**Filter fan for electrical cabinets, side-wall mounted**

**Who needs it and why**
- Panel builders whose cabinets overheat in dusty workshops. The cabinet seams leak, and dust must not be drawn in through them.
- Warm air leaves by an outlet the cabinet already has.

**Performance**
- Carry away 250 W with the cabinet air at most 10 °C above the room.
- Continuous duty, indoors, rooms up to 40 °C. The cabinet keeps its Type 1 / IP20 rating.

**Fit**
- Existing cut-out: 144 mm square, in walls 1 to 4 mm thick. Four M5 or No. 10 bolts on 162 x 104 mm.
- On the outside wall: at most 210 x 180 mm, standing out 12 mm. Inside: 75 mm deep.
- At most 1 kg, as it hangs on thin sheet.

**Supply**
- 115 V AC, 50/60 Hz, from the cabinet's fused terminals up to 250 mm away.
- Touchable metal earthed, 0.1 ohm at most.

**Service and safety**
- The filter is washed and reused. It comes out from outside with the unit still on the wall, using only a screwdriver, with no loose fasteners.
- Closing takes at most 60 N.
- No opening to the blades wider than 8 mm from either side, even with the filter out. A 25 N push must not reach them.
- Case parts self-extinguishing (UL 94 V-0 or better).

**Business**
- 20,000 a year.
- Factory cost at most 20 dollars, fan included. Tooling at most 60,000 dollars in all.

## Design

## How much air 250 W needs

The fan's own 15 W joins the load. Air at 40 °C weighs 1.13 kg/m³, so flow = 265 / (1.13 × 1005 × 10) = 0.0233 m³/s, or 84 m³/h through a filter.

The other loads are small: a 25 N push on the blade guard, the hand that closes the cover, and the fan's weight on thin sheet.

## Which way to blow, and where the filter sits

| Choice | Options weighed | Outcome |
|---|---|---|
| Direction | Blow out, or blow in | Blowing out draws dust through the leaky seams. Blowing in filters the air first and keeps the cabinet slightly above room pressure. |
| Fan | 92, 119 or 172 mm | A 92 mm mains fan gives roughly 60 to 80 m³/h with nothing in front of it. A 172 mm fan does not pass the cut-out. The 119 x 38 mm fan gives 170 m³/h free. |
| Filter position | In a deep outside cover, or sunk in the wall | Louvres of 8.5 mm and foam of 8.5 mm make 17 mm outside, against 12 allowed. Sunk, the unit stands out 10.5 mm. |
| Case | 1 mm sheet steel, or plastic | Case and cover need about 63,000 mm² of sheet, or 0.5 kg. With 0.6 kg of bought parts that is 1.1 kg, over the limit. Plastic wins. |
| Cover fastening | Screws, outside clips or hidden hooks | Screws get lost. Clips of 15 mm a side make 216 mm, over 210. Hooks inside the skirt fit within 186 mm. |

Inside the wall the stack is 18.5 mm of well, 2 mm of stand-off, 38 mm of fan and 6.7 mm of wire guard: 65.2 mm.

## Getting air past louvres, foam and grid

The fan's annulus is π/4 × (114² − 60²) ≈ 7,400 mm². Nothing upstream should be tighter.

The grille has twelve slots between slats that slope down and outward, so falling dirt is shed. The slats leave 6 mm clear. The top slot ends over the housing's flange and passes almost nothing, so eleven count: 11 × 6 × 137 ≈ 9,000 mm². The grid in the housing floor also leaves some 9,000 mm².

The filter is washable open foam, 139 mm square, in a well 138 mm square at its mouth. The oversize presses the edges to the walls, so air does not go round. It is 9.5 mm thick in a space of 8.5 mm, so the slats hold it on two side ledges.

## Keeping fingers off the blades

On the room side, a grid moulded into the housing costs no extra piece, whereas a second wire guard does. The cost aim settles it. The bars are 2 mm wide with gaps of up to 6.4 mm.

The rotor lies 1.5 mm below the fan's face, and 2 mm bosses bring the distance to 3.5 mm. With bars 4.5 mm deep, a 25 N push should bow the grid about 2 mm (an estimate). Bars only as deep as the 2 mm floor would be (4.5/2)³ ≈ 11 times softer and would touch.

On the cabinet side, a stock wire guard fits the fan's own 104.8 mm screw square.

## A hook that bends without breaking

Four hooks must move 1 mm inward and spring back over ledges in the grille. An upright post 1 mm thick on a rigid foot would see 1.5 × 2,400 × 1 × 1 / 6.7² ≈ 80 MPa, above what PC-ABS bears.

So each post stands on a tongue cut free from the flange by two 1 mm slits. The tongue tapers from 1.8 to 1 mm and does most of the bending. About 10 N then moves a hook 1 mm. Stress at the thin end is 6 × 10 × 6.2 / (16 × 1²) ≈ 23 MPa.

The barb's underside slopes 30 degrees, so a screwdriver in either of two notches in the skirt can lever the grille off. End stops in the grille leave 0.2 mm of play. Pushed fully to one end, a hook still has 0.8 mm of bite at nominal size.

## Fixing and earthing the fan

A rim 120.5 mm inside locates the 119 mm frame, and a ledge in it closes the gap round the frame's face. Screws of No. 8-32 x 12.7 mm pass the floor (2), boss (2), fan ear (3.5) and nut (3.9), and show 1.3 mm of thread.

The guard's thread-forming screws bite into bare metal in the frame and so earth the guard. A toothed washer does the same for the earth lead's ring terminal.

## What 20,000 a year allows

| Piece | Material | Process | What it asks of the shape |
|---|---|---|---|
| Housing | PC-ABS V0, for the flexing hooks | Injection moulding, no slides | 2 mm walls, drafted well and bars; barbs overhang the flange's ends so that steel reaches under them |
| Grille | ABS V0, cheaper, as it hardly flexes | Injection moulding, then four milled grooves | Slats that don't overlap along the pull |
| Filter pad | Reticulated polyurethane foam, 25 pores an inch | Die-cut | Plain outline, stock 9.5 mm sheet |
| Rating label | Polyester film | Die-cut | Plain disc |
| Fan | Die-cast aluminium frame; steel and PA6 rotor | Bought | Standard 119 mm pattern, electronic motor, ball bearings, thermal protector |
| Finger guard | Plated hard-drawn steel wire | Bought | Same screw square |
| Screws, nuts, washer | Steel | Bought | Room for tools |
| Ring terminal | Tinned copper, PVC sleeve | Bought | Tapped M4 hole in the fan frame |

The snap ledges are undercuts. Inside lifters would mould them but add to the tooling, so a cutter grooves the beads afterwards. That spares the tool budget and adds a milling step to every grille.

## From bench to cabinet wall

1. Stick the label on the fan and screw on the earth lead.
2. Screw the guard to the outlet face.
3. Set the housing on the fan, insert four screws from the well, then slide the nuts in from the corners.
4. Lay in the pad and snap on the grille.
5. Test earthing, insulation, current and running.

On site, the fitter takes off grille and pad, passes the unit through the wall fan first, bolts the flange, and closes it again. The grille hides the bolts.

## Against the brief

- **250 W at 10 °C:** to be tested, at 50 and at 60 Hz. It needs 84 m³/h; the estimate with a clean filter is 93. Dust eats into that reserve, so the test must also find how loaded the filter may get before it is washed. A plain mains motor turns more slowly at 50 Hz and would give only about 93 × 50/60 ≈ 78, so the fan has an electronic motor, which keeps its speed, and with it the 93, at either frequency. That fan costs more, and the whole unit must still keep to 20 dollars.
- **Continuous duty at 40 °C:** to be tested. Ball bearings are chosen for it.
- **Dust and washable filter:** filtering to be tested; the foam can be washed.
- **Type 1 / IP20:** to be tested. Openings are well under 12.5 mm, but there is no gasket at the wall.
- **Cut-out and bolts:** met. The 142 mm well leaves 1 mm a side, 0.5 at the root radius; the slots are 5.5 mm wide, on 162 x 104 mm. Only the bolts grip the wall, so 1 to 4 mm all fit.
- **Size:** met, 186 x 158 mm of 210 x 180, 10.5 mm of 12 outside and 65.2 mm of 75 inside.
- **Mass:** met, about 0.8 kg against 1 kg.
- **Supply and reach:** met, with a 115 V, 50/60 Hz fan and three leads of 550 mm. The leads leave above the fan, so terminals 250 mm below it ask the most: 2 × 119 round the fan, 250 to the terminals and some 60 for bends and ends, or 548 mm. That allows for two full sides of the fan; the way straight down passes only one and leaves about 120 mm spare. Leads of 300 mm would reach only terminals above the fan.
- **Earthing:** to be tested, above all through the guard's screws.
- **Service:** met. The filter comes out from outside with a screwdriver and no loose fasteners.
- **Closing force:** to be tested. The estimate is 25 to 50 N on the wall, depending on friction.
- **Openings:** met, with 8 mm allowed. Grid 6.4 mm; guard rings 5.5 mm, and 7 mm at the duct's corners.
- **25 N push:** to be tested, on the grid and on the wire guard. The grid's margin is only about 1.5 mm.
- **Self-extinguishing case:** to be tested. Both mouldings are V0 grades, but the rating depends on thickness and must hold at the hooks' 1 mm. The foam's rating must still be agreed with its supplier.
- **Cost and tooling:** not costed. Slide-free moulds, a moulded grid, ABS for the grille and a fan and guard of stock size serve them; the milling and the dearer fan work against unit cost. Quotes must settle both, against 20 dollars a unit and 60,000 for tooling, before moulds are ordered.

One weak spot stays open: a pull at one end may free the grille at an estimated 14 to 18 N. The grid still covers the blades then, but the filter is no longer held. The buyer has yet to be asked whether that hold is enough; if not, the barbs need a flatter underside.

design.py (build123d, millimetres) builds the pieces and their assembly, and ends with product, the parts list, where each made piece names the folder of its shop programs. Its other words: bodies: what moves as one, the first standing still; joins: how the copies of a body hold; joints: a tree, each at 0 in the pose drawn; after: joints that move first; holds_by: the pair that keeps a setting, or hand, or load; loose: taken away before the rest moves; followers: pushed along until they touch; order: each copy with the way it comes from, and how far; show: about six seconds of the product at work; comes_out: pulls right out; limbs: a latch, tab or flap that bends as part of its piece; yearly: how many are made in a year; spec: the ratings, loads, sizes and flows of such a product; tools: tool points with their payload; harnesses: wires and cables with their ends, holds and runs, cut to length.

FILE: design.py
"""Side-mount filter fan package for an electrical cabinet, 115 V, 55 CFM."""
from math import acos, cos, degrees, radians, sin, sqrt, tan

from build123d import *


WALL, BLEND = 2, 0.5
LEAD_IN = 0.7  # chamfers on flange and skirt guide the grille on
DRAFT, STEEP_DRAFT = 1, 3
QUARTERS = [(1, 1), (-1, 1), (-1, -1), (1, -1)]

# Fan, bought complete: standard 119 x 119 x 38 frame; z = 0 is its outlet face
FAN_SIDE, FAN_DEPTH, FAN_CORNER, FAN_FLANGE = 119, 38, 8, 2
EAR_W, EAR_T = 11, 3.5  # the flanges are thickened along their diagonals
FAN_PITCH, FAN_HOLE = 104.8, 4.3
HOLE_BOSS_D, HOLE_BOSS_H = 9, 5  # one diameter of thread for the guard's screws
DUCT_BORE, DUCT_WALL, FLARE, FLARE_DEPTH = 114, 2, 6, 8
HUB_D, HUB_R, MOTOR_PLATE = 60, 2, 4.6
STRUTS = [(45, 27, 4), (150, 19, 9), (275, 21, 4)]  # heading, offset from the axis, width; the leads inside the wide one are left out
SIDE_LUGS = [(0, -14, 6.5), (0, -14, 30), (-90, -14, 6.5), (-90, 14, 6.5),
             (-90, -14, 30), (-90, 14, 30), (-90, -23, 21), (-90, 23, 21)]  # side, along, up
LUG_D, LUG_HOLE, LUG_DEPTH = 7, 2.5, 8
CORNER_RIB, CORNER_RIB_HEADING = (62, 5, FAN_DEPTH), -45  # reach, width and depth from the inlet face
SPARE_PAD, SPARE_PAD_HEADING, SPARE_PAD_HOLE_Z = (63, 8, 14), -54, 27.5
BLADES, BLADE_WALL, TIP_GAP = 5, 1.5, 1.2
BLADE_SECTIONS = [(25, 48, 36, 2.5), (57, 29, 54, 4)]  # radius, lean, chord, camber
ROTOR_LOW, ROTOR_HIGH = 5, 36.5
LEAD_BLOCK, LEAD_HEADING, LEAD_AT, LEAD_Z, LEAD_PITCH = (7, 9, 13), 135, 65, 10.5, 5  # strain relief of the leads
EARTH_AT, EARTH_BOSS_D, EARTH_TAP, EARTH_HEADING = (53, 40, 9.5), 9, 8.5, 70  # tapped M4 boss
LABEL_D, LABEL_T = 53, 0.2

# Housing: z = 0 is the back of its floor
FLANGE_L, FLANGE_W, FLANGE_R, FLANGE_Z = 178, 153, 6, 18.5
WELL, PLENUM_L, STEP_Z = 142, 134.5, 10  # the well passes a wall cut-out 144 square
RIM_INSIDE, RIM_WALL, RIM_H, RIM_R = 120.5, 1.2, 4, 1  # takes a fan frame of 119 to 120
STAND_OFF, STAND_OFF_D = 2, 8.5  # four bosses hold the grid clear of the rotor
SEAT_INSIDE, SEAT_R = 117, 3  # a ledge in the rim shuts the gap to the fan's face
OPENING, BAR, BAR_PITCH, BARS = 115, 2, 8.35, 13
BAR_DEPTH, BAR_L = 4.5, 120
CROSS_PITCH = 4 * BAR_PITCH
SCREW_PAD, SCREW_HOLE = 9, 4.6
BOLT_L, BOLT_W, BOLT_SLOT = 162, 104, 5.5  # open slots for No. 10 or M5 wall bolts
SPARE_HOLE, HEX_AF, HEX_DEPTH = 4, 9.5, 0.5
NICK_Y, NICK_W, NICK_DEPTH = 20, 6, 1
HOOK_Y, HOOK_W = 38, 16
SLIT = 1  # wide enough for a blade of mould steel
TONGUE_ROOT, ROOT_T, TAPER_END, HOOK_T = 76.5, 1.8, 86, 1  # the tongue tapers: stiff against a pull, supple at its heel
POST_X, POST_H = 89.2, 8  # so that it springs aside
BARB_X, BARB_LAND, BITE, LEDGE_Z = 90.5, 0.3, 1, 6.1  # the barb reaches 1 over the grille's ledge
ENTRY_ANGLE, RETURN_ANGLE = 35, 30  # the barb's top from upright, its underside from level
BARB_Z = LEDGE_Z + BITE * tan(radians(RETURN_ANGLE))

# Filter pad
PAD_SIDE, PAD_R = 139, 1  # 1 mm over the well, so that its edges seal
PAD_T = 9.5  # 3/8 inch sheet: the slats pinch it by 1 on the well's ledges

# Grille: z = 0 is the rim of its skirt
GRILLE_L, GRILLE_W, GRILLE_H, GRILLE_R = 186, 158, 10.5, 8
SKIRT_DRAFT, EDGE_R = 5, 1
CEILING = GRILLE_H - WALL
SLOTS, SLOT_PITCH, SLOT_W, SLOT_L = 12, 11.75, 9.5, 138.6
FIELD_W = (SLOTS - 1) * SLOT_PITCH + SLOT_W
SLOT_EDGES = [FIELD_W / 2 - k * SLOT_PITCH for k in range(SLOTS)]
SLAT_Z, SLAT_LAND, SHUT_OFF = WALL, 0.5, 6
CORNER_CUT = 24
RIB, MIDDLE_RIB_TOP, RIB_BACK = 1.5, 5.2, 0.3
BADGE_L, BADGE_W, BADGE_DEPTH, BADGE_AT = 30, 9.5, 0.3, (-61.5, 61.5)
BOSS_W, BOSS_D, BOSS_WALL = 135, 9.5, 1.2
DIMPLE_D, DIMPLE_DEPTH = 6, 0.7
PEG_PITCH, PEG_D, PEG_H = 7, 2.5, 4
NOTCH_X, NOTCH_W, NOTCH_H = 77.5, 8.5, 2.2
BEAD_W, LATCH_PLAY = 19, 0.2
BEAD_TOE, KNEE_Z = 0.25, 3  # the bead's ramp eases as the hook's force rises
CHEEK_W, CHEEK_LEAD, CHEEK_RAMP = 1.2, 1.5, 3.5  # end stops
GROOVE_L, GROOVE_D = 22, 12
GROOVE_X, GROOVE_H = BARB_X + LATCH_PLAY, CEILING - LEDGE_Z

# Finger guard, bought: the stock wire guard for a 119 mm fan; z = 0 is the fan's face, z points away from the fan
RINGS, RING_FIRST, RING_PITCH, RING_WIRE = 8, 7.7, 7, 1.5
LEG_WIRE, LEG_RISE, VEE_R = 1.7, 5, 5.5
CRANK_ANGLE, CRANK_R, CRANK_AT = 45, 2.5, 59
EYE_HOLE, EYE_NECK_R, EYE_WRAP = 5, 2, 285
WELD_SET = 0.3  # the crossing wires sink into each other
EYE_R = (EYE_HOLE + LEG_WIRE) / 2
LEG_Z = LEG_WIRE / 2 + LEG_RISE
RING_Z = LEG_Z - (LEG_WIRE + RING_WIRE) / 2 + WELD_SET
NECK_ANGLE = degrees(acos(EYE_NECK_R / (EYE_R + EYE_NECK_R)))
EYE_AT = FAN_PITCH / sqrt(2)
NECK_AT = EYE_AT - (EYE_R + EYE_NECK_R) * sin(radians(NECK_ANGLE))

# Fasteners: No. 8-32 UNC screws and keps nuts, thread-forming fan screws, an M4 earth screw
SCREW_D, SCREW_PITCH, SCREW_L = 4.17, 0.794, 12.7
FORMING_D, FORMING_PITCH, FORMING_L = 4.8, 1.06, 9.5  # their thread bites into bare metal and earths the guard
HEAD_D, HEAD_H, HEAD_R, HEAD_SLOT = 8, 2.6, 1.5, 1.2
NUT_AF, NUT_H, NUT_CHAMFER = 8.7, 3.2, 0.8
LOCK_D, LOCK_T, TEETH, TOOTH_GAP = 9.6, 0.7, 12, 1
EARTH_D, EARTH_PITCH, EARTH_L, EARTH_AF, EARTH_HEAD = 4, 0.7, 8, 7, 2.8
STAR_D, STAR_T = 8, 0.5  # the toothed washer bites through the frame's paint
TAG_D, TAG_HOLE, TAG_T, BARREL_D, BARREL_L = 8.5, 4.3, 0.8, 4, 4.8
SLEEVE_AT, SLEEVE_D, SLEEVE_L = 7.8, 4.9, 10.5

# Heights in the product
FAN_Z = LEG_Z + LEG_WIRE / 2
NUT_Z = FAN_Z + FAN_DEPTH - EAR_T
HOUSING_Z = FAN_Z + FAN_DEPTH + STAND_OFF
GRILLE_Z = HOUSING_Z + FLANGE_Z
PAD_Z = HOUSING_Z + STEP_Z + WALL
FAN_SCREWS = [(sx * FAN_PITCH / 2, sy * FAN_PITCH / 2) for sx, sy in QUARTERS]


def field_outline(grow=0):
    """The louvred field, with one corner cut off for the badge."""
    x, y = SLOT_L / 2 + grow, FIELD_W / 2 + 2 * WALL
    cut = CORNER_CUT + 2 * WALL - grow * (sqrt(2) - 1)
    return [(x, y), (cut - x, y), (-x, y - cut), (-x, -y), (x, -y)]


def shut_off(edge, z):
    """A point of the plane in a slot on which the mould's halves meet."""
    return edge - (GRILLE_H - z) * tan(radians(SHUT_OFF)), z


def face_hollows():
    """The wedge of air in front of each slat, and the badge's recess."""
    with BuildPart() as hollows:
        with BuildSketch(Plane.YZ):
            for edge in SLOT_EDGES:
                Polygon((edge, GRILLE_H), (edge - SLOT_W, GRILLE_H), shut_off(edge, SLAT_Z + SLAT_LAND), align=None)
        extrude(amount=SLOT_L, both=True)
        with BuildSketch(Plane.XY.offset(GRILLE_H)):
            Polygon(*field_outline(), align=None)
        extrude(amount=-GRILLE_H, taper=DRAFT, mode=Mode.INTERSECT)
        with Locations(Location((*BADGE_AT, GRILLE_H), 45)):
            Box(BADGE_L, BADGE_W, BADGE_DEPTH, align=(Align.CENTER, Align.CENTER, Align.MAX))
    return hollows.part


def grille_outside():
    with BuildPart() as body:
        with BuildSketch():
            RectangleRounded(GRILLE_L, GRILLE_W, GRILLE_R)
        extrude(amount=GRILLE_H, taper=SKIRT_DRAFT)
        fillet(body.edges().group_by(Axis.Z)[-1], EDGE_R)
    return body.part


def beads():
    """Four ramps that bend the hooks in. Each has a cheek, which steers its hook and stops on the flange's end."""
    skirt_x, cheek_x, side = GRILLE_L / 2 - WALL, FLANGE_L / 2 + LATCH_PLAY, HOOK_Y - HOOK_W / 2 - LATCH_PLAY
    crest_x, toe = BARB_X - BITE, side - CHEEK_LEAD
    with BuildPart() as bead:
        with BuildSketch(Plane.XZ.offset(-HOOK_Y)):
            Polygon((skirt_x, LEAD_IN), (skirt_x, CEILING), (crest_x - GROOVE_H * tan(radians(DRAFT)), CEILING), (crest_x, LEDGE_Z),
                    (crest_x + BITE / 2, KNEE_Z), (skirt_x - BEAD_TOE, LEAD_IN + BEAD_TOE), align=None)
        extrude(amount=BEAD_W / 2, both=True)
        with BuildSketch(Plane.YZ.offset(cheek_x)):
            Polygon((toe - CHEEK_W, 0), (toe, 0), (side, CHEEK_RAMP), (side, CEILING), (toe - CHEEK_W, CEILING), align=None)
        extrude(amount=skirt_x + WALL / 2 - cheek_x)
        draft([*bead.faces().filter_by(Axis.Y), bead.faces().sort_by(Axis.X)[0]], Plane.XY, -DRAFT)
        mirror(about=Plane.YZ)
        mirror(about=Plane.XZ)
    return bead.part


def grille_moulding():
    land, rib_x = SLOT_PITCH - SLOT_W, SLOT_L / 2 + RIB_BACK
    rib_l = GRILLE_W - 2 * WALL
    with BuildPart() as slats:
        with BuildSketch(Plane.YZ):
            for edge in SLOT_EDGES:
                front, back = edge - SLOT_PITCH, shut_off(edge, SLAT_Z)
                Polygon((edge - SLOT_W, GRILLE_H), (front, GRILLE_H), shut_off(front, GRILLE_H - SLAT_LAND),
                        (back[0] - land, SLAT_Z), back, shut_off(edge, SLAT_Z + SLAT_LAND), align=None)
        extrude(amount=SLOT_L, both=True)
        with BuildSketch():
            Polygon(*field_outline(RIB_BACK), align=None)
        extrude(amount=GRILLE_H, mode=Mode.INTERSECT)
    with BuildPart() as grille:
        add(grille_outside())
        with BuildSketch():
            RectangleRounded(GRILLE_L - 2 * WALL, rib_l, GRILLE_R - WALL)
        extrude(amount=CEILING, taper=STEEP_DRAFT, mode=Mode.SUBTRACT)
        fillet(grille.edges().filter_by_position(Axis.Z, CEILING - 0.01, CEILING + 0.01), BLEND)
        chamfer(grille.faces().sort_by(Axis.Z)[0].inner_wires()[0].edges(), LEAD_IN)
        with BuildSketch():
            Polygon(*field_outline(-RIB_BACK), align=None)
            Rectangle(GRILLE_L, FIELD_W, mode=Mode.INTERSECT)
        extrude(amount=GRILLE_H, mode=Mode.SUBTRACT)
        add(slats.part)
        # ribs at the sides, in the middle and round the badge; they stop on the housing's flange
        with BuildSketch(Plane.XY.offset(SLAT_Z)):
            with GridLocations(rib_x, 0, 3, 1):
                Rectangle(RIB, rib_l)
            with Locations((CORNER_CUT - rib_x, (FIELD_W + rib_l) / 4)):
                Rectangle(RIB, (rib_l - FIELD_W) / 2)
        extrude(amount=GRILLE_H - SLAT_Z, taper=-DRAFT)
        with BuildSketch(Plane.XY.offset(SLAT_Z)):
            with Locations((CORNER_CUT / 2 - rib_x, (FIELD_W - CORNER_CUT) / 2)):
                Rectangle(CORNER_CUT * sqrt(2), RIB, rotation=45)
        extrude(amount=GRILLE_H - SLAT_Z, taper=-DRAFT)
        with BuildPart(mode=Mode.SUBTRACT):
            add(face_hollows())
            with BuildSketch(Plane.XY.offset(SLAT_Z)):
                Rectangle(RIB, rib_l)
            extrude(amount=MIDDLE_RIB_TOP - SLAT_Z, taper=DRAFT, mode=Mode.SUBTRACT)
        with BuildSketch(Plane.XY.offset(CEILING)):
            with GridLocations(BOLT_L, BOSS_W, 2, 2):
                Circle(BOSS_D / 2)
        extrude(amount=SLAT_Z - CEILING, taper=DRAFT)
        with BuildSketch(Plane.XY.offset(SLAT_Z)):
            with GridLocations(BOLT_L, BOSS_W, 2, 2):
                Circle(BOSS_D / 2 - BOSS_WALL)
        extrude(amount=CEILING - SLAT_Z, taper=DRAFT, mode=Mode.SUBTRACT)
        with BuildSketch(Plane.XY.offset(CEILING)):
            with GridLocations(BOLT_L, PEG_PITCH, 2, 2):
                Circle(PEG_D / 2)
        extrude(amount=-PEG_H, taper=STEEP_DRAFT)
        borders = grille.faces().filter_by_position(Axis.Z, CEILING - 0.01, CEILING + 0.01).sort_by(SortBy.AREA)[-2:]
        fillet([edge for face in borders for wire in face.inner_wires() for edge in wire.edges()], BLEND)
        # a drill start in each boss
        with Locations((0, 0, CEILING)), GridLocations(BOLT_L, BOSS_W, 2, 2):
            Cone(DIMPLE_D / 2, 0, DIMPLE_DEPTH, align=(Align.CENTER, Align.CENTER, Align.MIN), mode=Mode.SUBTRACT)
        add(beads())
        # pry notches
        with Locations((NOTCH_X, GRILLE_W / 2), (-NOTCH_X, -GRILLE_W / 2)):
            Box(NOTCH_W, 3 * WALL, 2 * NOTCH_H, mode=Mode.SUBTRACT)
    return grille.part


def make_grille():
    with BuildPart() as grille:
        add(grille_moulding())
        # the barbs spring into these grooves
        with BuildSketch(Plane.XY.offset(LEDGE_Z)):
            with GridLocations(2 * GROOVE_X - GROOVE_D, 2 * HOOK_Y, 2, 2):
                SlotCenterToCenter(GROOVE_L, GROOVE_D, rotation=90)
        extrude(amount=GROOVE_H, mode=Mode.SUBTRACT)
    return grille.part


def well(inset=0):
    """The stepped well under the flange: its outside, or with an inset the room in it."""
    lean = 2 * tan(radians(DRAFT))
    with BuildPart() as body:
        with BuildSketch(Plane.XY.offset(FLANGE_Z + inset)):
            Rectangle(WELL - 2 * inset, WELL - 2 * inset)
        extrude(amount=STEP_Z - FLANGE_Z, taper=DRAFT)
        with BuildSketch(Plane.XY.offset(STEP_Z + inset)):
            Rectangle(PLENUM_L - 2 * inset, WELL - 2 * inset - lean * (FLANGE_Z - STEP_Z))
        extrude(amount=-STEP_Z, taper=DRAFT)
        fillet(body.edges().filter_by_position(Axis.Z, 0, FLANGE_Z - BLEND), BLEND)
    return body.part


def nut_seats():
    with BuildPart() as seats:
        with BuildSketch(Plane.XY.offset(FLANGE_Z)):
            with GridLocations(BOLT_L, 0, 2, 1):
                RegularPolygon(HEX_AF / 2, 6, major_radius=False, rotation=30)
        extrude(amount=HEX_DEPTH, taper=STEEP_DRAFT)
    return seats.part


def screw_holes():
    with BuildPart() as holes:
        with BuildSketch(Plane.XY.offset(WALL)):
            with Locations(*FAN_SCREWS):
                Circle(SCREW_HOLE / 2)
        extrude(amount=-WALL - STAND_OFF, taper=-DRAFT)
    return holes.part


def hook_lanes():
    """The drafted width of the hooks, and of the steel that rises beside them."""
    with BuildPart() as lanes:
        with BuildSketch(Plane.XY.offset(FLANGE_Z)):
            with GridLocations(0, 2 * HOOK_Y, 1, 2):
                Rectangle(GRILLE_L, HOOK_W)
        extrude(amount=GRILLE_H, taper=STEEP_DRAFT)
    return lanes.part


def hooks():
    """Four barbed posts, each on a tongue that lets it swing inward."""
    lean, back, nose = POST_H * tan(radians(DRAFT)), POST_X - HOOK_T, BARB_Z + BARB_LAND
    throat = (POST_X + lean, BARB_Z - (BARB_X - POST_X - lean) * tan(radians(RETURN_ANGLE)))
    with BuildPart() as posts:
        with BuildSketch(Plane.XZ.shift_origin((0, 0, FLANGE_Z))) as hook:
            Polygon((TONGUE_ROOT - BLEND, 0), (POST_X, 0), throat, (BARB_X, BARB_Z), (BARB_X, nose),
                    (BARB_X - (POST_H - nose) * tan(radians(ENTRY_ANGLE)), POST_H), (back + lean, POST_H), (back, HOOK_T),
                    (TAPER_END, HOOK_T), (TONGUE_ROOT + BLEND, ROOT_T), (TONGUE_ROOT, WALL), (TONGUE_ROOT - BLEND, WALL), align=None)
            fillet(hook.vertices().sort_by_distance((POST_X, 0, 0))[0], 2 * HOOK_T)
            fillet(hook.vertices().sort_by_distance((back, HOOK_T, 0))[0], HOOK_T)
            fillet(hook.vertices().group_by(Axis.X)[-1], BARB_LAND)
            mirror(about=Plane.YZ)
        extrude(amount=FLANGE_W / 2, both=True)
        add(hook_lanes(), mode=Mode.INTERSECT)
    return posts.part


def make_housing():
    with BuildPart() as housing:
        with BuildSketch(Plane.XY.offset(FLANGE_Z)):
            RectangleRounded(FLANGE_L, FLANGE_W, FLANGE_R)
        extrude(amount=WALL, taper=DRAFT)
        chamfer(housing.edges().group_by(Axis.Z)[-1], LEAD_IN)
        with BuildSketch(Plane.XY.offset(FLANGE_Z)):
            with GridLocations(FLANGE_L, BOLT_W, 2, 2):
                SlotCenterToCenter(FLANGE_L - BOLT_L, BOLT_SLOT)
            with GridLocations(FLANGE_L, 2 * HOOK_Y, 2, 2):
                Rectangle(FLANGE_L - 2 * TONGUE_ROOT, HOOK_W + 2 * SLIT)
            with GridLocations(BOLT_L, 0, 2, 1):
                Circle(SPARE_HOLE / 2)
            with Locations((FLANGE_L / 2, NICK_Y), (FLANGE_L / 2, -NICK_Y)):
                Rectangle(2 * NICK_DEPTH, NICK_W)
        extrude(amount=WALL, taper=-DRAFT, mode=Mode.SUBTRACT)
        add(nut_seats(), mode=Mode.SUBTRACT)
        add(well())
        add(well(WALL), mode=Mode.SUBTRACT)
        mouth = housing.faces().sort_by(Axis.Z)[-1].inner_wires().sort_by(SortBy.LENGTH)[-1]
        fillet(mouth.edges(), WALL / 2)
        back = housing.faces().filter_by_position(Axis.Z, FLANGE_Z - 0.01, FLANGE_Z + 0.01).sort_by(SortBy.AREA)[-1]
        fillet(back.inner_wires().sort_by(SortBy.LENGTH)[-1].edges(), BLEND)
        # finger grid, with a pad for each fan screw; its bars stand above the floor
        with BuildSketch(mode=Mode.PRIVATE) as pads:
            with GridLocations(FAN_PITCH + SCREW_PAD, FAN_PITCH + SCREW_PAD, 2, 2):
                RectangleRounded(2 * SCREW_PAD, 2 * SCREW_PAD, SCREW_PAD / 2)
        with BuildSketch(Plane.XY.offset(WALL)) as bars:
            with GridLocations(0, BAR_PITCH, 1, BARS):
                Rectangle(3 * CROSS_PITCH, BAR)
            with GridLocations(CROSS_PITCH, 0, 4, 1):
                Rectangle(BAR, BAR_L)
            with GridLocations(0, CROSS_PITCH, 1, 2):
                Rectangle(BAR_L, BAR)
            add(pads.sketch, mode=Mode.SUBTRACT)
        extrude(amount=BAR_DEPTH - WALL, taper=STEEP_DRAFT)
        with BuildSketch(Plane.XY.offset(WALL)):
            Rectangle(OPENING, OPENING)
            add([bars.sketch_local, pads.sketch], mode=Mode.SUBTRACT)
        extrude(amount=-WALL, taper=STEEP_DRAFT, mode=Mode.SUBTRACT)
        # rim, ledge and bosses for the 119 mm fan frame and its 104.8 mm square of screws
        for inside, radius, height in (RIM_INSIDE, RIM_R, RIM_H), (SEAT_INSIDE, SEAT_R, STAND_OFF):
            with BuildSketch():
                RectangleRounded(RIM_INSIDE + 2 * RIM_WALL, RIM_INSIDE + 2 * RIM_WALL, RIM_WALL + RIM_R)
                RectangleRounded(inside, inside, radius, mode=Mode.SUBTRACT)
            extrude(amount=-height, taper=DRAFT)
        with BuildSketch():
            with Locations(*FAN_SCREWS):
                Circle(STAND_OFF_D / 2)
        extrude(amount=-STAND_OFF, taper=DRAFT)
        add(screw_holes(), mode=Mode.SUBTRACT)
        add(hooks())
    return housing.part


def make_filter_pad():
    with BuildPart() as pad:
        with BuildSketch():
            RectangleRounded(PAD_SIDE, PAD_SIDE, PAD_R)
        extrude(amount=PAD_T)
    return pad.part


def make_label():
    with BuildPart() as label:
        with BuildSketch():
            Circle(LABEL_D / 2)
        extrude(amount=LABEL_T)
    return label.part


def guard_leg_path():
    """The centre line of a V with its arms along x and y: arm, crank, foot and eye."""
    foot_z = LEG_WIRE / 2
    corner = CRANK_AT + CRANK_R * tan(radians(CRANK_ANGLE / 2))
    with BuildLine(Plane.XY.offset(foot_z)) as loop:
        CenterArc((NECK_AT, -EYE_NECK_R), EYE_NECK_R, 90, -NECK_ANGLE)
        CenterArc((EYE_AT, 0), EYE_R, 270 - NECK_ANGLE, EYE_WRAP)
    with BuildLine() as path:
        FilletPolyline((VEE_R, 0, LEG_Z), (corner, 0, LEG_Z), (corner + LEG_RISE / tan(radians(CRANK_ANGLE)), 0, foot_z), (NECK_AT, 0, foot_z), radius=CRANK_R)
        add(loop.line)
        mirror(about=Plane((0, 0, 0), z_dir=(1, -1, 0)))
        TangentArc((VEE_R, 0, LEG_Z), (0, VEE_R, LEG_Z), tangent=(-1, 0, 0))
    return path.wire()


def make_finger_guard():
    path = guard_leg_path()
    with BuildPart() as leg:
        with BuildSketch(Plane(path @ 0, z_dir=path % 0)):
            Circle(LEG_WIRE / 2)
        sweep(path=path)
    with BuildPart() as guard:
        with PolarLocations(0, 2, start_angle=45):
            add(leg.part)
        with Locations((0, 0, RING_Z)):
            for k in range(RINGS):
                Torus(RING_FIRST + k * RING_PITCH, RING_WIRE / 2)
    return guard.part


def make_fan_frame():
    bore, outside = DUCT_BORE / 2, DUCT_BORE / 2 + DUCT_WALL
    with BuildPart() as frame:
        with BuildSketch(Plane.XZ):
            Polygon((0, 0), (FAN_SIDE, 0), (FAN_SIDE, FAN_FLANGE), (outside + FLARE - FAN_FLANGE, FAN_FLANGE), (outside, FLARE_DEPTH),
                    (outside, FAN_DEPTH / 2), (0, FAN_DEPTH / 2), align=None)
            mirror(about=Plane.XZ.offset(-FAN_DEPTH / 2))
        revolve(axis=Axis.Z)
        with BuildSketch(Plane.XY, Plane.XY.offset(FAN_DEPTH - EAR_T)):
            Rectangle(2 * FAN_SIDE, EAR_W, rotation=45)
            Rectangle(2 * FAN_SIDE, EAR_W, rotation=-45)
        extrude(amount=EAR_T)
        with BuildSketch():
            RectangleRounded(FAN_SIDE, FAN_SIDE, FAN_CORNER)
        extrude(amount=FAN_DEPTH, mode=Mode.INTERSECT)
        with Locations(*[Rot(Z=side) * Pos(FAN_SIDE / 2, along, up) * Rot(Y=90) for side, along, up in SIDE_LUGS]):
            Cylinder(LUG_D / 2, LUG_DEPTH, align=(Align.CENTER, Align.CENTER, Align.MAX))
            Hole(LUG_HOLE / 2, DUCT_WALL)
        for heading, size in (CORNER_RIB_HEADING, CORNER_RIB), (SPARE_PAD_HEADING, SPARE_PAD):
            with Locations(Location((0, 0, FAN_DEPTH), heading)):
                Box(*size, align=(Align.MIN, Align.CENTER, Align.MAX))
        with Locations(Rot(Z=SPARE_PAD_HEADING) * Pos(SPARE_PAD[0], 0, SPARE_PAD_HOLE_Z) * Rot(Y=90)):
            Hole(LUG_HOLE / 2, 2 * DUCT_WALL)
        with Locations(EARTH_AT):
            Cylinder(EARTH_BOSS_D / 2, EARTH_AT[2], align=(Align.CENTER, Align.CENTER, Align.MAX))
            Hole(EARTH_D / 2, EARTH_TAP)
        with Locations(Rot(Z=LEAD_HEADING) * Pos(LEAD_AT, 0)):
            Box(*LEAD_BLOCK, align=(Align.MAX, Align.CENTER, Align.MIN))
        # the duct widens into the corners at both faces
        with BuildPart(mode=Mode.SUBTRACT):
            with BuildSketch(Plane.XZ):
                Polygon((0, 0), (bore + FLARE, 0), (bore, FLARE_DEPTH), (bore, FAN_DEPTH - FLARE_DEPTH), (bore + FLARE, FAN_DEPTH), (0, FAN_DEPTH), align=None)
            revolve(axis=Axis.Z)
            Box(OPENING, OPENING, 2 * FAN_DEPTH, mode=Mode.INTERSECT)
        with BuildSketch():
            Circle(HUB_D / 2)
            for heading, aside, width in STRUTS:
                with Locations(Rot(Z=heading) * Pos(0, -aside)):
                    Rectangle(FAN_SIDE, width, align=(Align.MIN, Align.CENTER))
            RectangleRounded(FAN_SIDE - DUCT_WALL, FAN_SIDE - DUCT_WALL, FAN_CORNER, mode=Mode.INTERSECT)
        extrude(amount=FAN_FLANGE)
        with BuildSketch():
            Circle(HUB_D / 2)
        extrude(amount=MOTOR_PLATE)
        with Locations(*FAN_SCREWS):
            Cylinder(HOLE_BOSS_D / 2, HOLE_BOSS_H, align=(Align.CENTER, Align.CENTER, Align.MIN))
            Hole(FAN_HOLE / 2)
    return frame.part


def make_fan_rotor():
    middle, tall, tip = (ROTOR_LOW + ROTOR_HIGH) / 2, ROTOR_HIGH - ROTOR_LOW, DUCT_BORE / 2 - TIP_GAP
    with BuildPart() as blade:
        for radius, lean, chord, camber in BLADE_SECTIONS:
            with BuildSketch(Plane((radius, 0, middle), (0, cos(radians(lean)), sin(radians(lean))), (1, 0, 0))):
                with BuildLine():
                    ThreePointArc((-chord / 2, 0), (0, camber + BLADE_WALL), (chord / 2, 0))
                    ThreePointArc((chord / 2, 0), (0, camber), (-chord / 2, 0))
                make_face()
        loft()
        Cylinder(tip, 2 * FAN_DEPTH, mode=Mode.INTERSECT)
    with BuildPart() as rotor:
        with Locations((0, 0, middle)):
            Cylinder(HUB_D / 2, tall)
        fillet(rotor.edges().group_by(Axis.Z)[-1], HUB_R)
        with PolarLocations(0, BLADES):
            add(blade.part)
    return rotor.part


def make_screw(diameter, length):
    with BuildPart() as screw:
        with BuildSketch():
            Circle(HEAD_D / 2)
        extrude(amount=HEAD_H)
        fillet(screw.edges().group_by(Axis.Z)[-1], HEAD_R)
        with Locations((0, 0, HEAD_H)):
            Box(HEAD_D, HEAD_SLOT, HEAD_H, mode=Mode.SUBTRACT)
        with BuildSketch():
            Circle(diameter / 2)
        extrude(amount=-length)
    return screw.part


def make_toothed_washer(diameter=STAR_D, hole=TAG_HOLE, thickness=STAR_T):
    with BuildPart() as washer:
        with BuildSketch():
            Circle(diameter / 2)
            Circle(hole / 2, mode=Mode.SUBTRACT)
            with PolarLocations(diameter / 2, TEETH):
                Rectangle(2 * TOOTH_GAP, TOOTH_GAP, mode=Mode.SUBTRACT)
        extrude(amount=thickness)
    return washer.part


def make_keps_nut():
    with BuildPart() as nut:
        with BuildSketch(Plane.XY.offset(LOCK_T)):
            Circle(NUT_AF / sqrt(3))
        extrude(amount=NUT_H)
        chamfer(nut.edges().filter_by(GeomType.CIRCLE), NUT_CHAMFER)
        with BuildSketch():
            RegularPolygon(NUT_AF / 2, 6, major_radius=False)
        extrude(amount=LOCK_T + NUT_H, mode=Mode.INTERSECT)
        Hole(SCREW_D / 2)
        add(make_toothed_washer(LOCK_D, SCREW_D, LOCK_T))
    return nut.part


def make_earth_screw():
    with BuildPart() as screw:
        with BuildSketch():
            RegularPolygon(EARTH_AF / 2, 6, major_radius=False)
        extrude(amount=EARTH_HEAD)
        with BuildSketch():
            Circle(EARTH_D / 2)
        extrude(amount=-EARTH_L)
    return screw.part


def make_ring_terminal():
    with BuildPart() as terminal:
        with BuildSketch():
            Circle(TAG_D / 2)
            Rectangle(SLEEVE_AT, BARREL_D - TAG_T, align=(Align.MIN, Align.CENTER))
            Circle(TAG_HOLE / 2, mode=Mode.SUBTRACT)
        extrude(amount=TAG_T)
        with BuildSketch(Plane((SLEEVE_AT - TAG_T, 0, BARREL_D / 2), z_dir=(1, 0, 0))):
            Circle(BARREL_D / 2)
            Circle(BARREL_D / 2 - TAG_T, mode=Mode.SUBTRACT)
        extrude(amount=BARREL_L)
    return terminal.part


def make_terminal_sleeve():
    with BuildPart() as sleeve:
        with BuildSketch(Plane((SLEEVE_AT, 0, BARREL_D / 2), z_dir=(1, 0, 0))):
            Circle(SLEEVE_D / 2)
            Circle(BARREL_D / 2, mode=Mode.SUBTRACT)
        extrude(amount=SLEEVE_L)
    return sleeve.part


ON_FAN = Pos(0, 0, FAN_Z)
ON_GUARD = ON_FAN * Rot(X=180)
ON_EARTH = ON_FAN * Location(EARTH_AT, EARTH_HEADING) * Pos(0, 0, STAR_T)

if __name__ == "__main__":
    nut, fan_screw, guard_screw = make_keps_nut(), make_screw(SCREW_D, SCREW_L), make_screw(FORMING_D, FORMING_L)
    assembly = Compound(children=[
        Location((0, 0, HOUSING_Z)) * make_housing(),  # Housing-1
        Location((0, 0, PAD_Z)) * make_filter_pad(),  # Filter pad-1
        Location((0, 0, GRILLE_Z)) * make_grille(),  # Grille-1
        ON_FAN * make_fan_frame(),  # Fan frame-1
        ON_FAN * make_fan_rotor(),  # Fan rotor-1
        ON_GUARD * make_label(),  # Rating label-1
        ON_GUARD * make_finger_guard(),  # Finger guard-1
        *[ON_GUARD * Location((x, y, LEG_WIRE), -45) * guard_screw for x, y in FAN_SCREWS],  # Guard screw
        *[Location((x, y, HOUSING_Z + WALL), -45) * fan_screw for x, y in FAN_SCREWS],  # Fan screw
        *[Location((x, y, NUT_Z), (180, 0, 15)) * nut for x, y in FAN_SCREWS],  # Keps nut
        ON_EARTH * Pos(0, 0, -STAR_T) * make_toothed_washer(),  # Toothed washer-1
        ON_EARTH * make_ring_terminal(),  # Ring terminal-1
        ON_EARTH * make_terminal_sleeve(),  # Terminal sleeve-1
        ON_EARTH * Pos(0, 0, TAG_T) * make_earth_screw(),  # Earth screw-1
    ])


def four(name):
    return [f"{name}-{k}" for k in range(1, 5)]


def thread(male, diameter, pitch, top, length):
    return [{"male": male, "d": diameter, "pitch": pitch, "from": top, "to": Vector(top) - (0, 0, length)}]


def hook_limb(name, sx, sy):
    root, half = sx * TAPER_END, (HOOK_W + SLIT) / 2
    x0, x1 = sorted((root, sx * GRILLE_L / 2))
    return {"name": name, "of": "Housing-1", "at": [root, sy * HOOK_Y, GRILLE_Z + HOOK_T / 2], "axis": [0, -sx, 0], "range": [0, HOOK_SWING],
            "box": [[x0, sy * HOOK_Y - half, FLANGE_Z - WALL], [x1, sy * HOOK_Y + half, FLANGE_Z + CEILING]]}


def power_lead(net, side):
    """One of the fan's two leads; its plain end goes to the cabinet's fused terminals."""
    way = Vector(1, 0).rotate(Axis.Z, LEAD_HEADING)
    start = Vector(LEAD_AT, -side * LEAD_PITCH / 2, FAN_Z + LEAD_Z).rotate(Axis.Z, LEAD_HEADING)
    *points, end = [[x, y, z + side] for x, y, z in LEAD_ROUTE]
    return {"name": f"Lead {net}", "after": "Fan frame-1",
            "ends": {"motor": {"on": "Fan frame-1", "by": "lead", "at": start, "out": way},
                     "supply": {"by": "open", "at": end, "out": [0, 1, 0]}},
            "runs": [["motor", LEAD_L, *points, "supply"]],
            "wires": [[net, "supply.1", "motor.1", "AWG22 black", AMPS]]}


FAN = "mains axial fan 119 x 119 x 38, electronic motor, 115 V 50/60 Hz 15 W, 170 m3/h at either frequency, ball bearings, thermally protected, leads 550 mm"
TERMINAL = "crimp ring terminal M4, blue, 1.5-2.5 mm2"
UP, DOWN = [0, 0, 1], [0, 0, -1]
AMPS = 0.21
HOOKS, HOOK_SWING = ["hook A", "hook B", "hook C", "hook D"], 9
GRILLE_LIFT, PAD_LIFT = 150, 120
LEAD_L = 550  # reaches round the fan to terminals 250 below it
LEAD_ROUTE = [(-53, 62, 21), (-46, 88, 22), (-20, 104, 19), (8, 100, 15), (16, 82, 13), (-4, 68, 13), (-36, 66, 13),
              (-63, 68, 13), (-80, 54, 13), *[(-86, y, 13) for y in range(30, -241, -30)]]
EARTH_ROUTE = [[70, 82, 17], [96, 96, 16], [118, 78, 17], [106, 55, 20], [79, 58, 24], [57, 77, 26], [38, 95, 29], [13, 110, 35], [-9, 122, 42],
               [-37, 128, 44], [-65, 124, 44], [-90, 110, 43], [-105, 86, 42], [-109, 58, 41], [-110, 30, 40], [-110, 0, 40], [-110, -30, 40]]
EARTH_WAY = Vector(1, 0).rotate(Axis.Z, EARTH_HEADING)

product = {
    "name": "Enclosure filter fan package, 115 V, 55 CFM",
    "yearly": 20000,
    "pieces": {
        "Housing": {"folder": "housing", "material": "PC-ABS V0", "finish": "#a3a596 plastic"},
        "Grille": {"folder": "grille", "material": "ABS V0", "finish": "#a3a596 plastic"},
        "Filter pad": {"folder": "filter_pad", "material": "foam", "finish": "black foam"},  # open-cell reticulated polyurethane
        "Rating label": {"folder": "rating_label", "material": "polyester film", "finish": "#bdbcb6 plastic"},
        "Finger guard": {"bought": "wire finger guard for 119 mm fans, 104.8 mm screw square, nickel-chrome plated",
                         "material": "hard-drawn steel wire", "finish": "chrome", "grams": 29},
        "Fan frame": {"bought": FAN, "material": "die-cast aluminium", "finish": "black paint", "grams": 340,
                      "threads": thread(False, EARTH_D, EARTH_PITCH, EARTH_AT, EARTH_TAP)},
        "Fan rotor": {"bought": FAN, "material": "steel hub with pa6 blades", "finish": "black plastic", "grams": 210},
        "Fan screw": {"bought": "slotted pan head machine screw No. 8-32 x 1/2", "material": "steel", "finish": "zinc steel", "grams": 2,
                      "threads": thread(True, SCREW_D, SCREW_PITCH, (0, 0, 0), SCREW_L)},
        "Guard screw": {"bought": "slotted pan head thread-forming fan screw 4.8 x 9.5", "material": "steel", "finish": "zinc steel", "grams": 2,
                        "threads": thread(True, FORMING_D, -FORMING_PITCH, (0, 0, 0), FORMING_L)},
        "Keps nut": {"bought": "keps nut No. 8-32 with toothed washer", "material": "steel", "finish": "zinc steel", "grams": 1.5,
                     "threads": thread(False, SCREW_D, SCREW_PITCH, (0, 0, LOCK_T + NUT_H), NUT_H)},
        "Ring terminal": {"bought": TERMINAL, "material": "copper, tinned", "finish": "tin", "grams": 0.74},
        "Terminal sleeve": {"bought": TERMINAL, "material": "pvc", "finish": "#1d4466 plastic", "grams": 0.09},
        "Toothed washer": {"bought": "toothed lock washer DIN 6797 A 4.3", "material": "spring steel", "finish": "zinc steel", "grams": 0.1},
        "Earth screw": {"bought": "ISO4017 M4x8"},
    },
    "bodies": {"frame": ["Housing-1"], "rotor": ["Fan rotor-1"], "grille": ["Grille-1"], "pad": ["Filter pad-1"]},
    "joins": [["Rating label-1", "Fan frame-1", "glue"]],  # self-adhesive
    "joints": [{"name": "rotor", "type": "hinge", "on": "frame", "moves": "rotor", "at": [0, 0, FAN_Z], "axis": UP},
               {"name": "grille", "type": "slide", "on": "frame", "moves": "grille", "at": [0, 0, GRILLE_Z], "axis": UP,
                "range": [0, GRILLE_LIFT], "comes_out": True, "holds_by": [HOOKS[0], "Grille-1"]},
               {"name": "pad", "type": "slide", "on": "frame", "moves": "pad", "at": [0, 0, PAD_Z], "axis": UP,
                "range": [0, PAD_LIFT], "loose": True, "after": {"grille": GRILLE_LIFT}}],
    "limbs": [hook_limb(hook, *quarter) for hook, quarter in zip(HOOKS, QUARTERS)],
    "followers": [{"joint": hook, "between": [hook, "Grille-1"], "toward": -1} for hook in HOOKS],
    "order": [
        {"put": ["Fan frame-1", "Fan rotor-1"]},
        {"put": ["Rating label-1"], "from": DOWN, "travel": 10},
        {"put": ["Toothed washer-1"], "path": [[0, 0, 3], [30, 0, 0]]},
        {"put": ["Ring terminal-1", "Terminal sleeve-1"], "path": [[0, 0, 3], [30, 0, 0]]},
        {"put": ["Earth screw-1"], "path": [[0, 0, 14], [30, 0, 0]]},
        {"put": ["Finger guard-1"], "from": DOWN, "travel": 15},
        {"put": four("Guard screw"), "from": DOWN, "travel": 20},
        {"put": ["Housing-1"], "from": UP, "travel": 15},
        {"put": four("Fan screw"), "from": UP, "travel": 40},
        *[{"put": [nut], "path": [[0, 0, -8], [20 * sx, 20 * sy, 0]]} for nut, (sx, sy) in zip(four("Keps nut"), QUARTERS)],
        {"put": ["Filter pad-1"], "from": UP, "travel": 20},
        {"put": ["Grille-1"], "from": UP, "travel": 15},
    ],
    # the leads go on into the cabinet, which holds their fuse and switch
    "harnesses": [
        power_lead("L", 1),
        power_lead("N", -1),
        {"name": "Earth lead", "after": "Earth screw-1",
         "ends": {"frame": {"on": "Earth screw-1", "drawn": "Ring terminal-1", "by": "ring M4", "out": EARTH_WAY, "row": UP,
                            "at": (ON_EARTH * Pos(SLEEVE_AT + SLEEVE_L, 0, BARREL_D / 2)).position},
                  "cabinet": {"by": "open", "at": [-110, -62, 40], "out": [0, 1, 0]}},
         "runs": [["frame", LEAD_L, *EARTH_ROUTE, "cabinet"]],
         "wires": [["PE", "cabinet.1", "frame.1", "AWG16 green"]]},
    ],
    "spec": {"volts": 115, "amps": AMPS, "hz": 60, "watts": 15, "ip": 20, "grams": 800,
             "size": [GRILLE_L, GRILLE_W, GRILLE_Z + GRILLE_H],
             "mates": [["Housing-1", f"holes {FAN_PITCH}"], ["Housing-1", "wall cut-out 144 square"], ["Ring terminal-1", "lug M4"]],
             "swap": {"pull": UP, "grip": "Filter pad-1", "release": "Grille-1", "live": False, "tools": True},
             "flows": [{"of": "air", "bar": 0.0008, "in": [30, SLOT_EDGES[5] - 2, GRILLE_Z + CEILING], "out": [0, 46, FAN_Z - 1]}]},
    "show": [{"move": {"grille": POST_H}, "seconds": 0.4}, {"move": {"grille": GRILLE_LIFT}, "seconds": 0.6},
             {"move": {"pad": PAD_LIFT}, "seconds": 0.6}, {"move": {"rotor": 1440}, "seconds": 3, "steady": True},
             {"move": {"pad": 0}, "seconds": 0.6}, {"move": {"grille": 0}, "seconds": 0.8}],
}
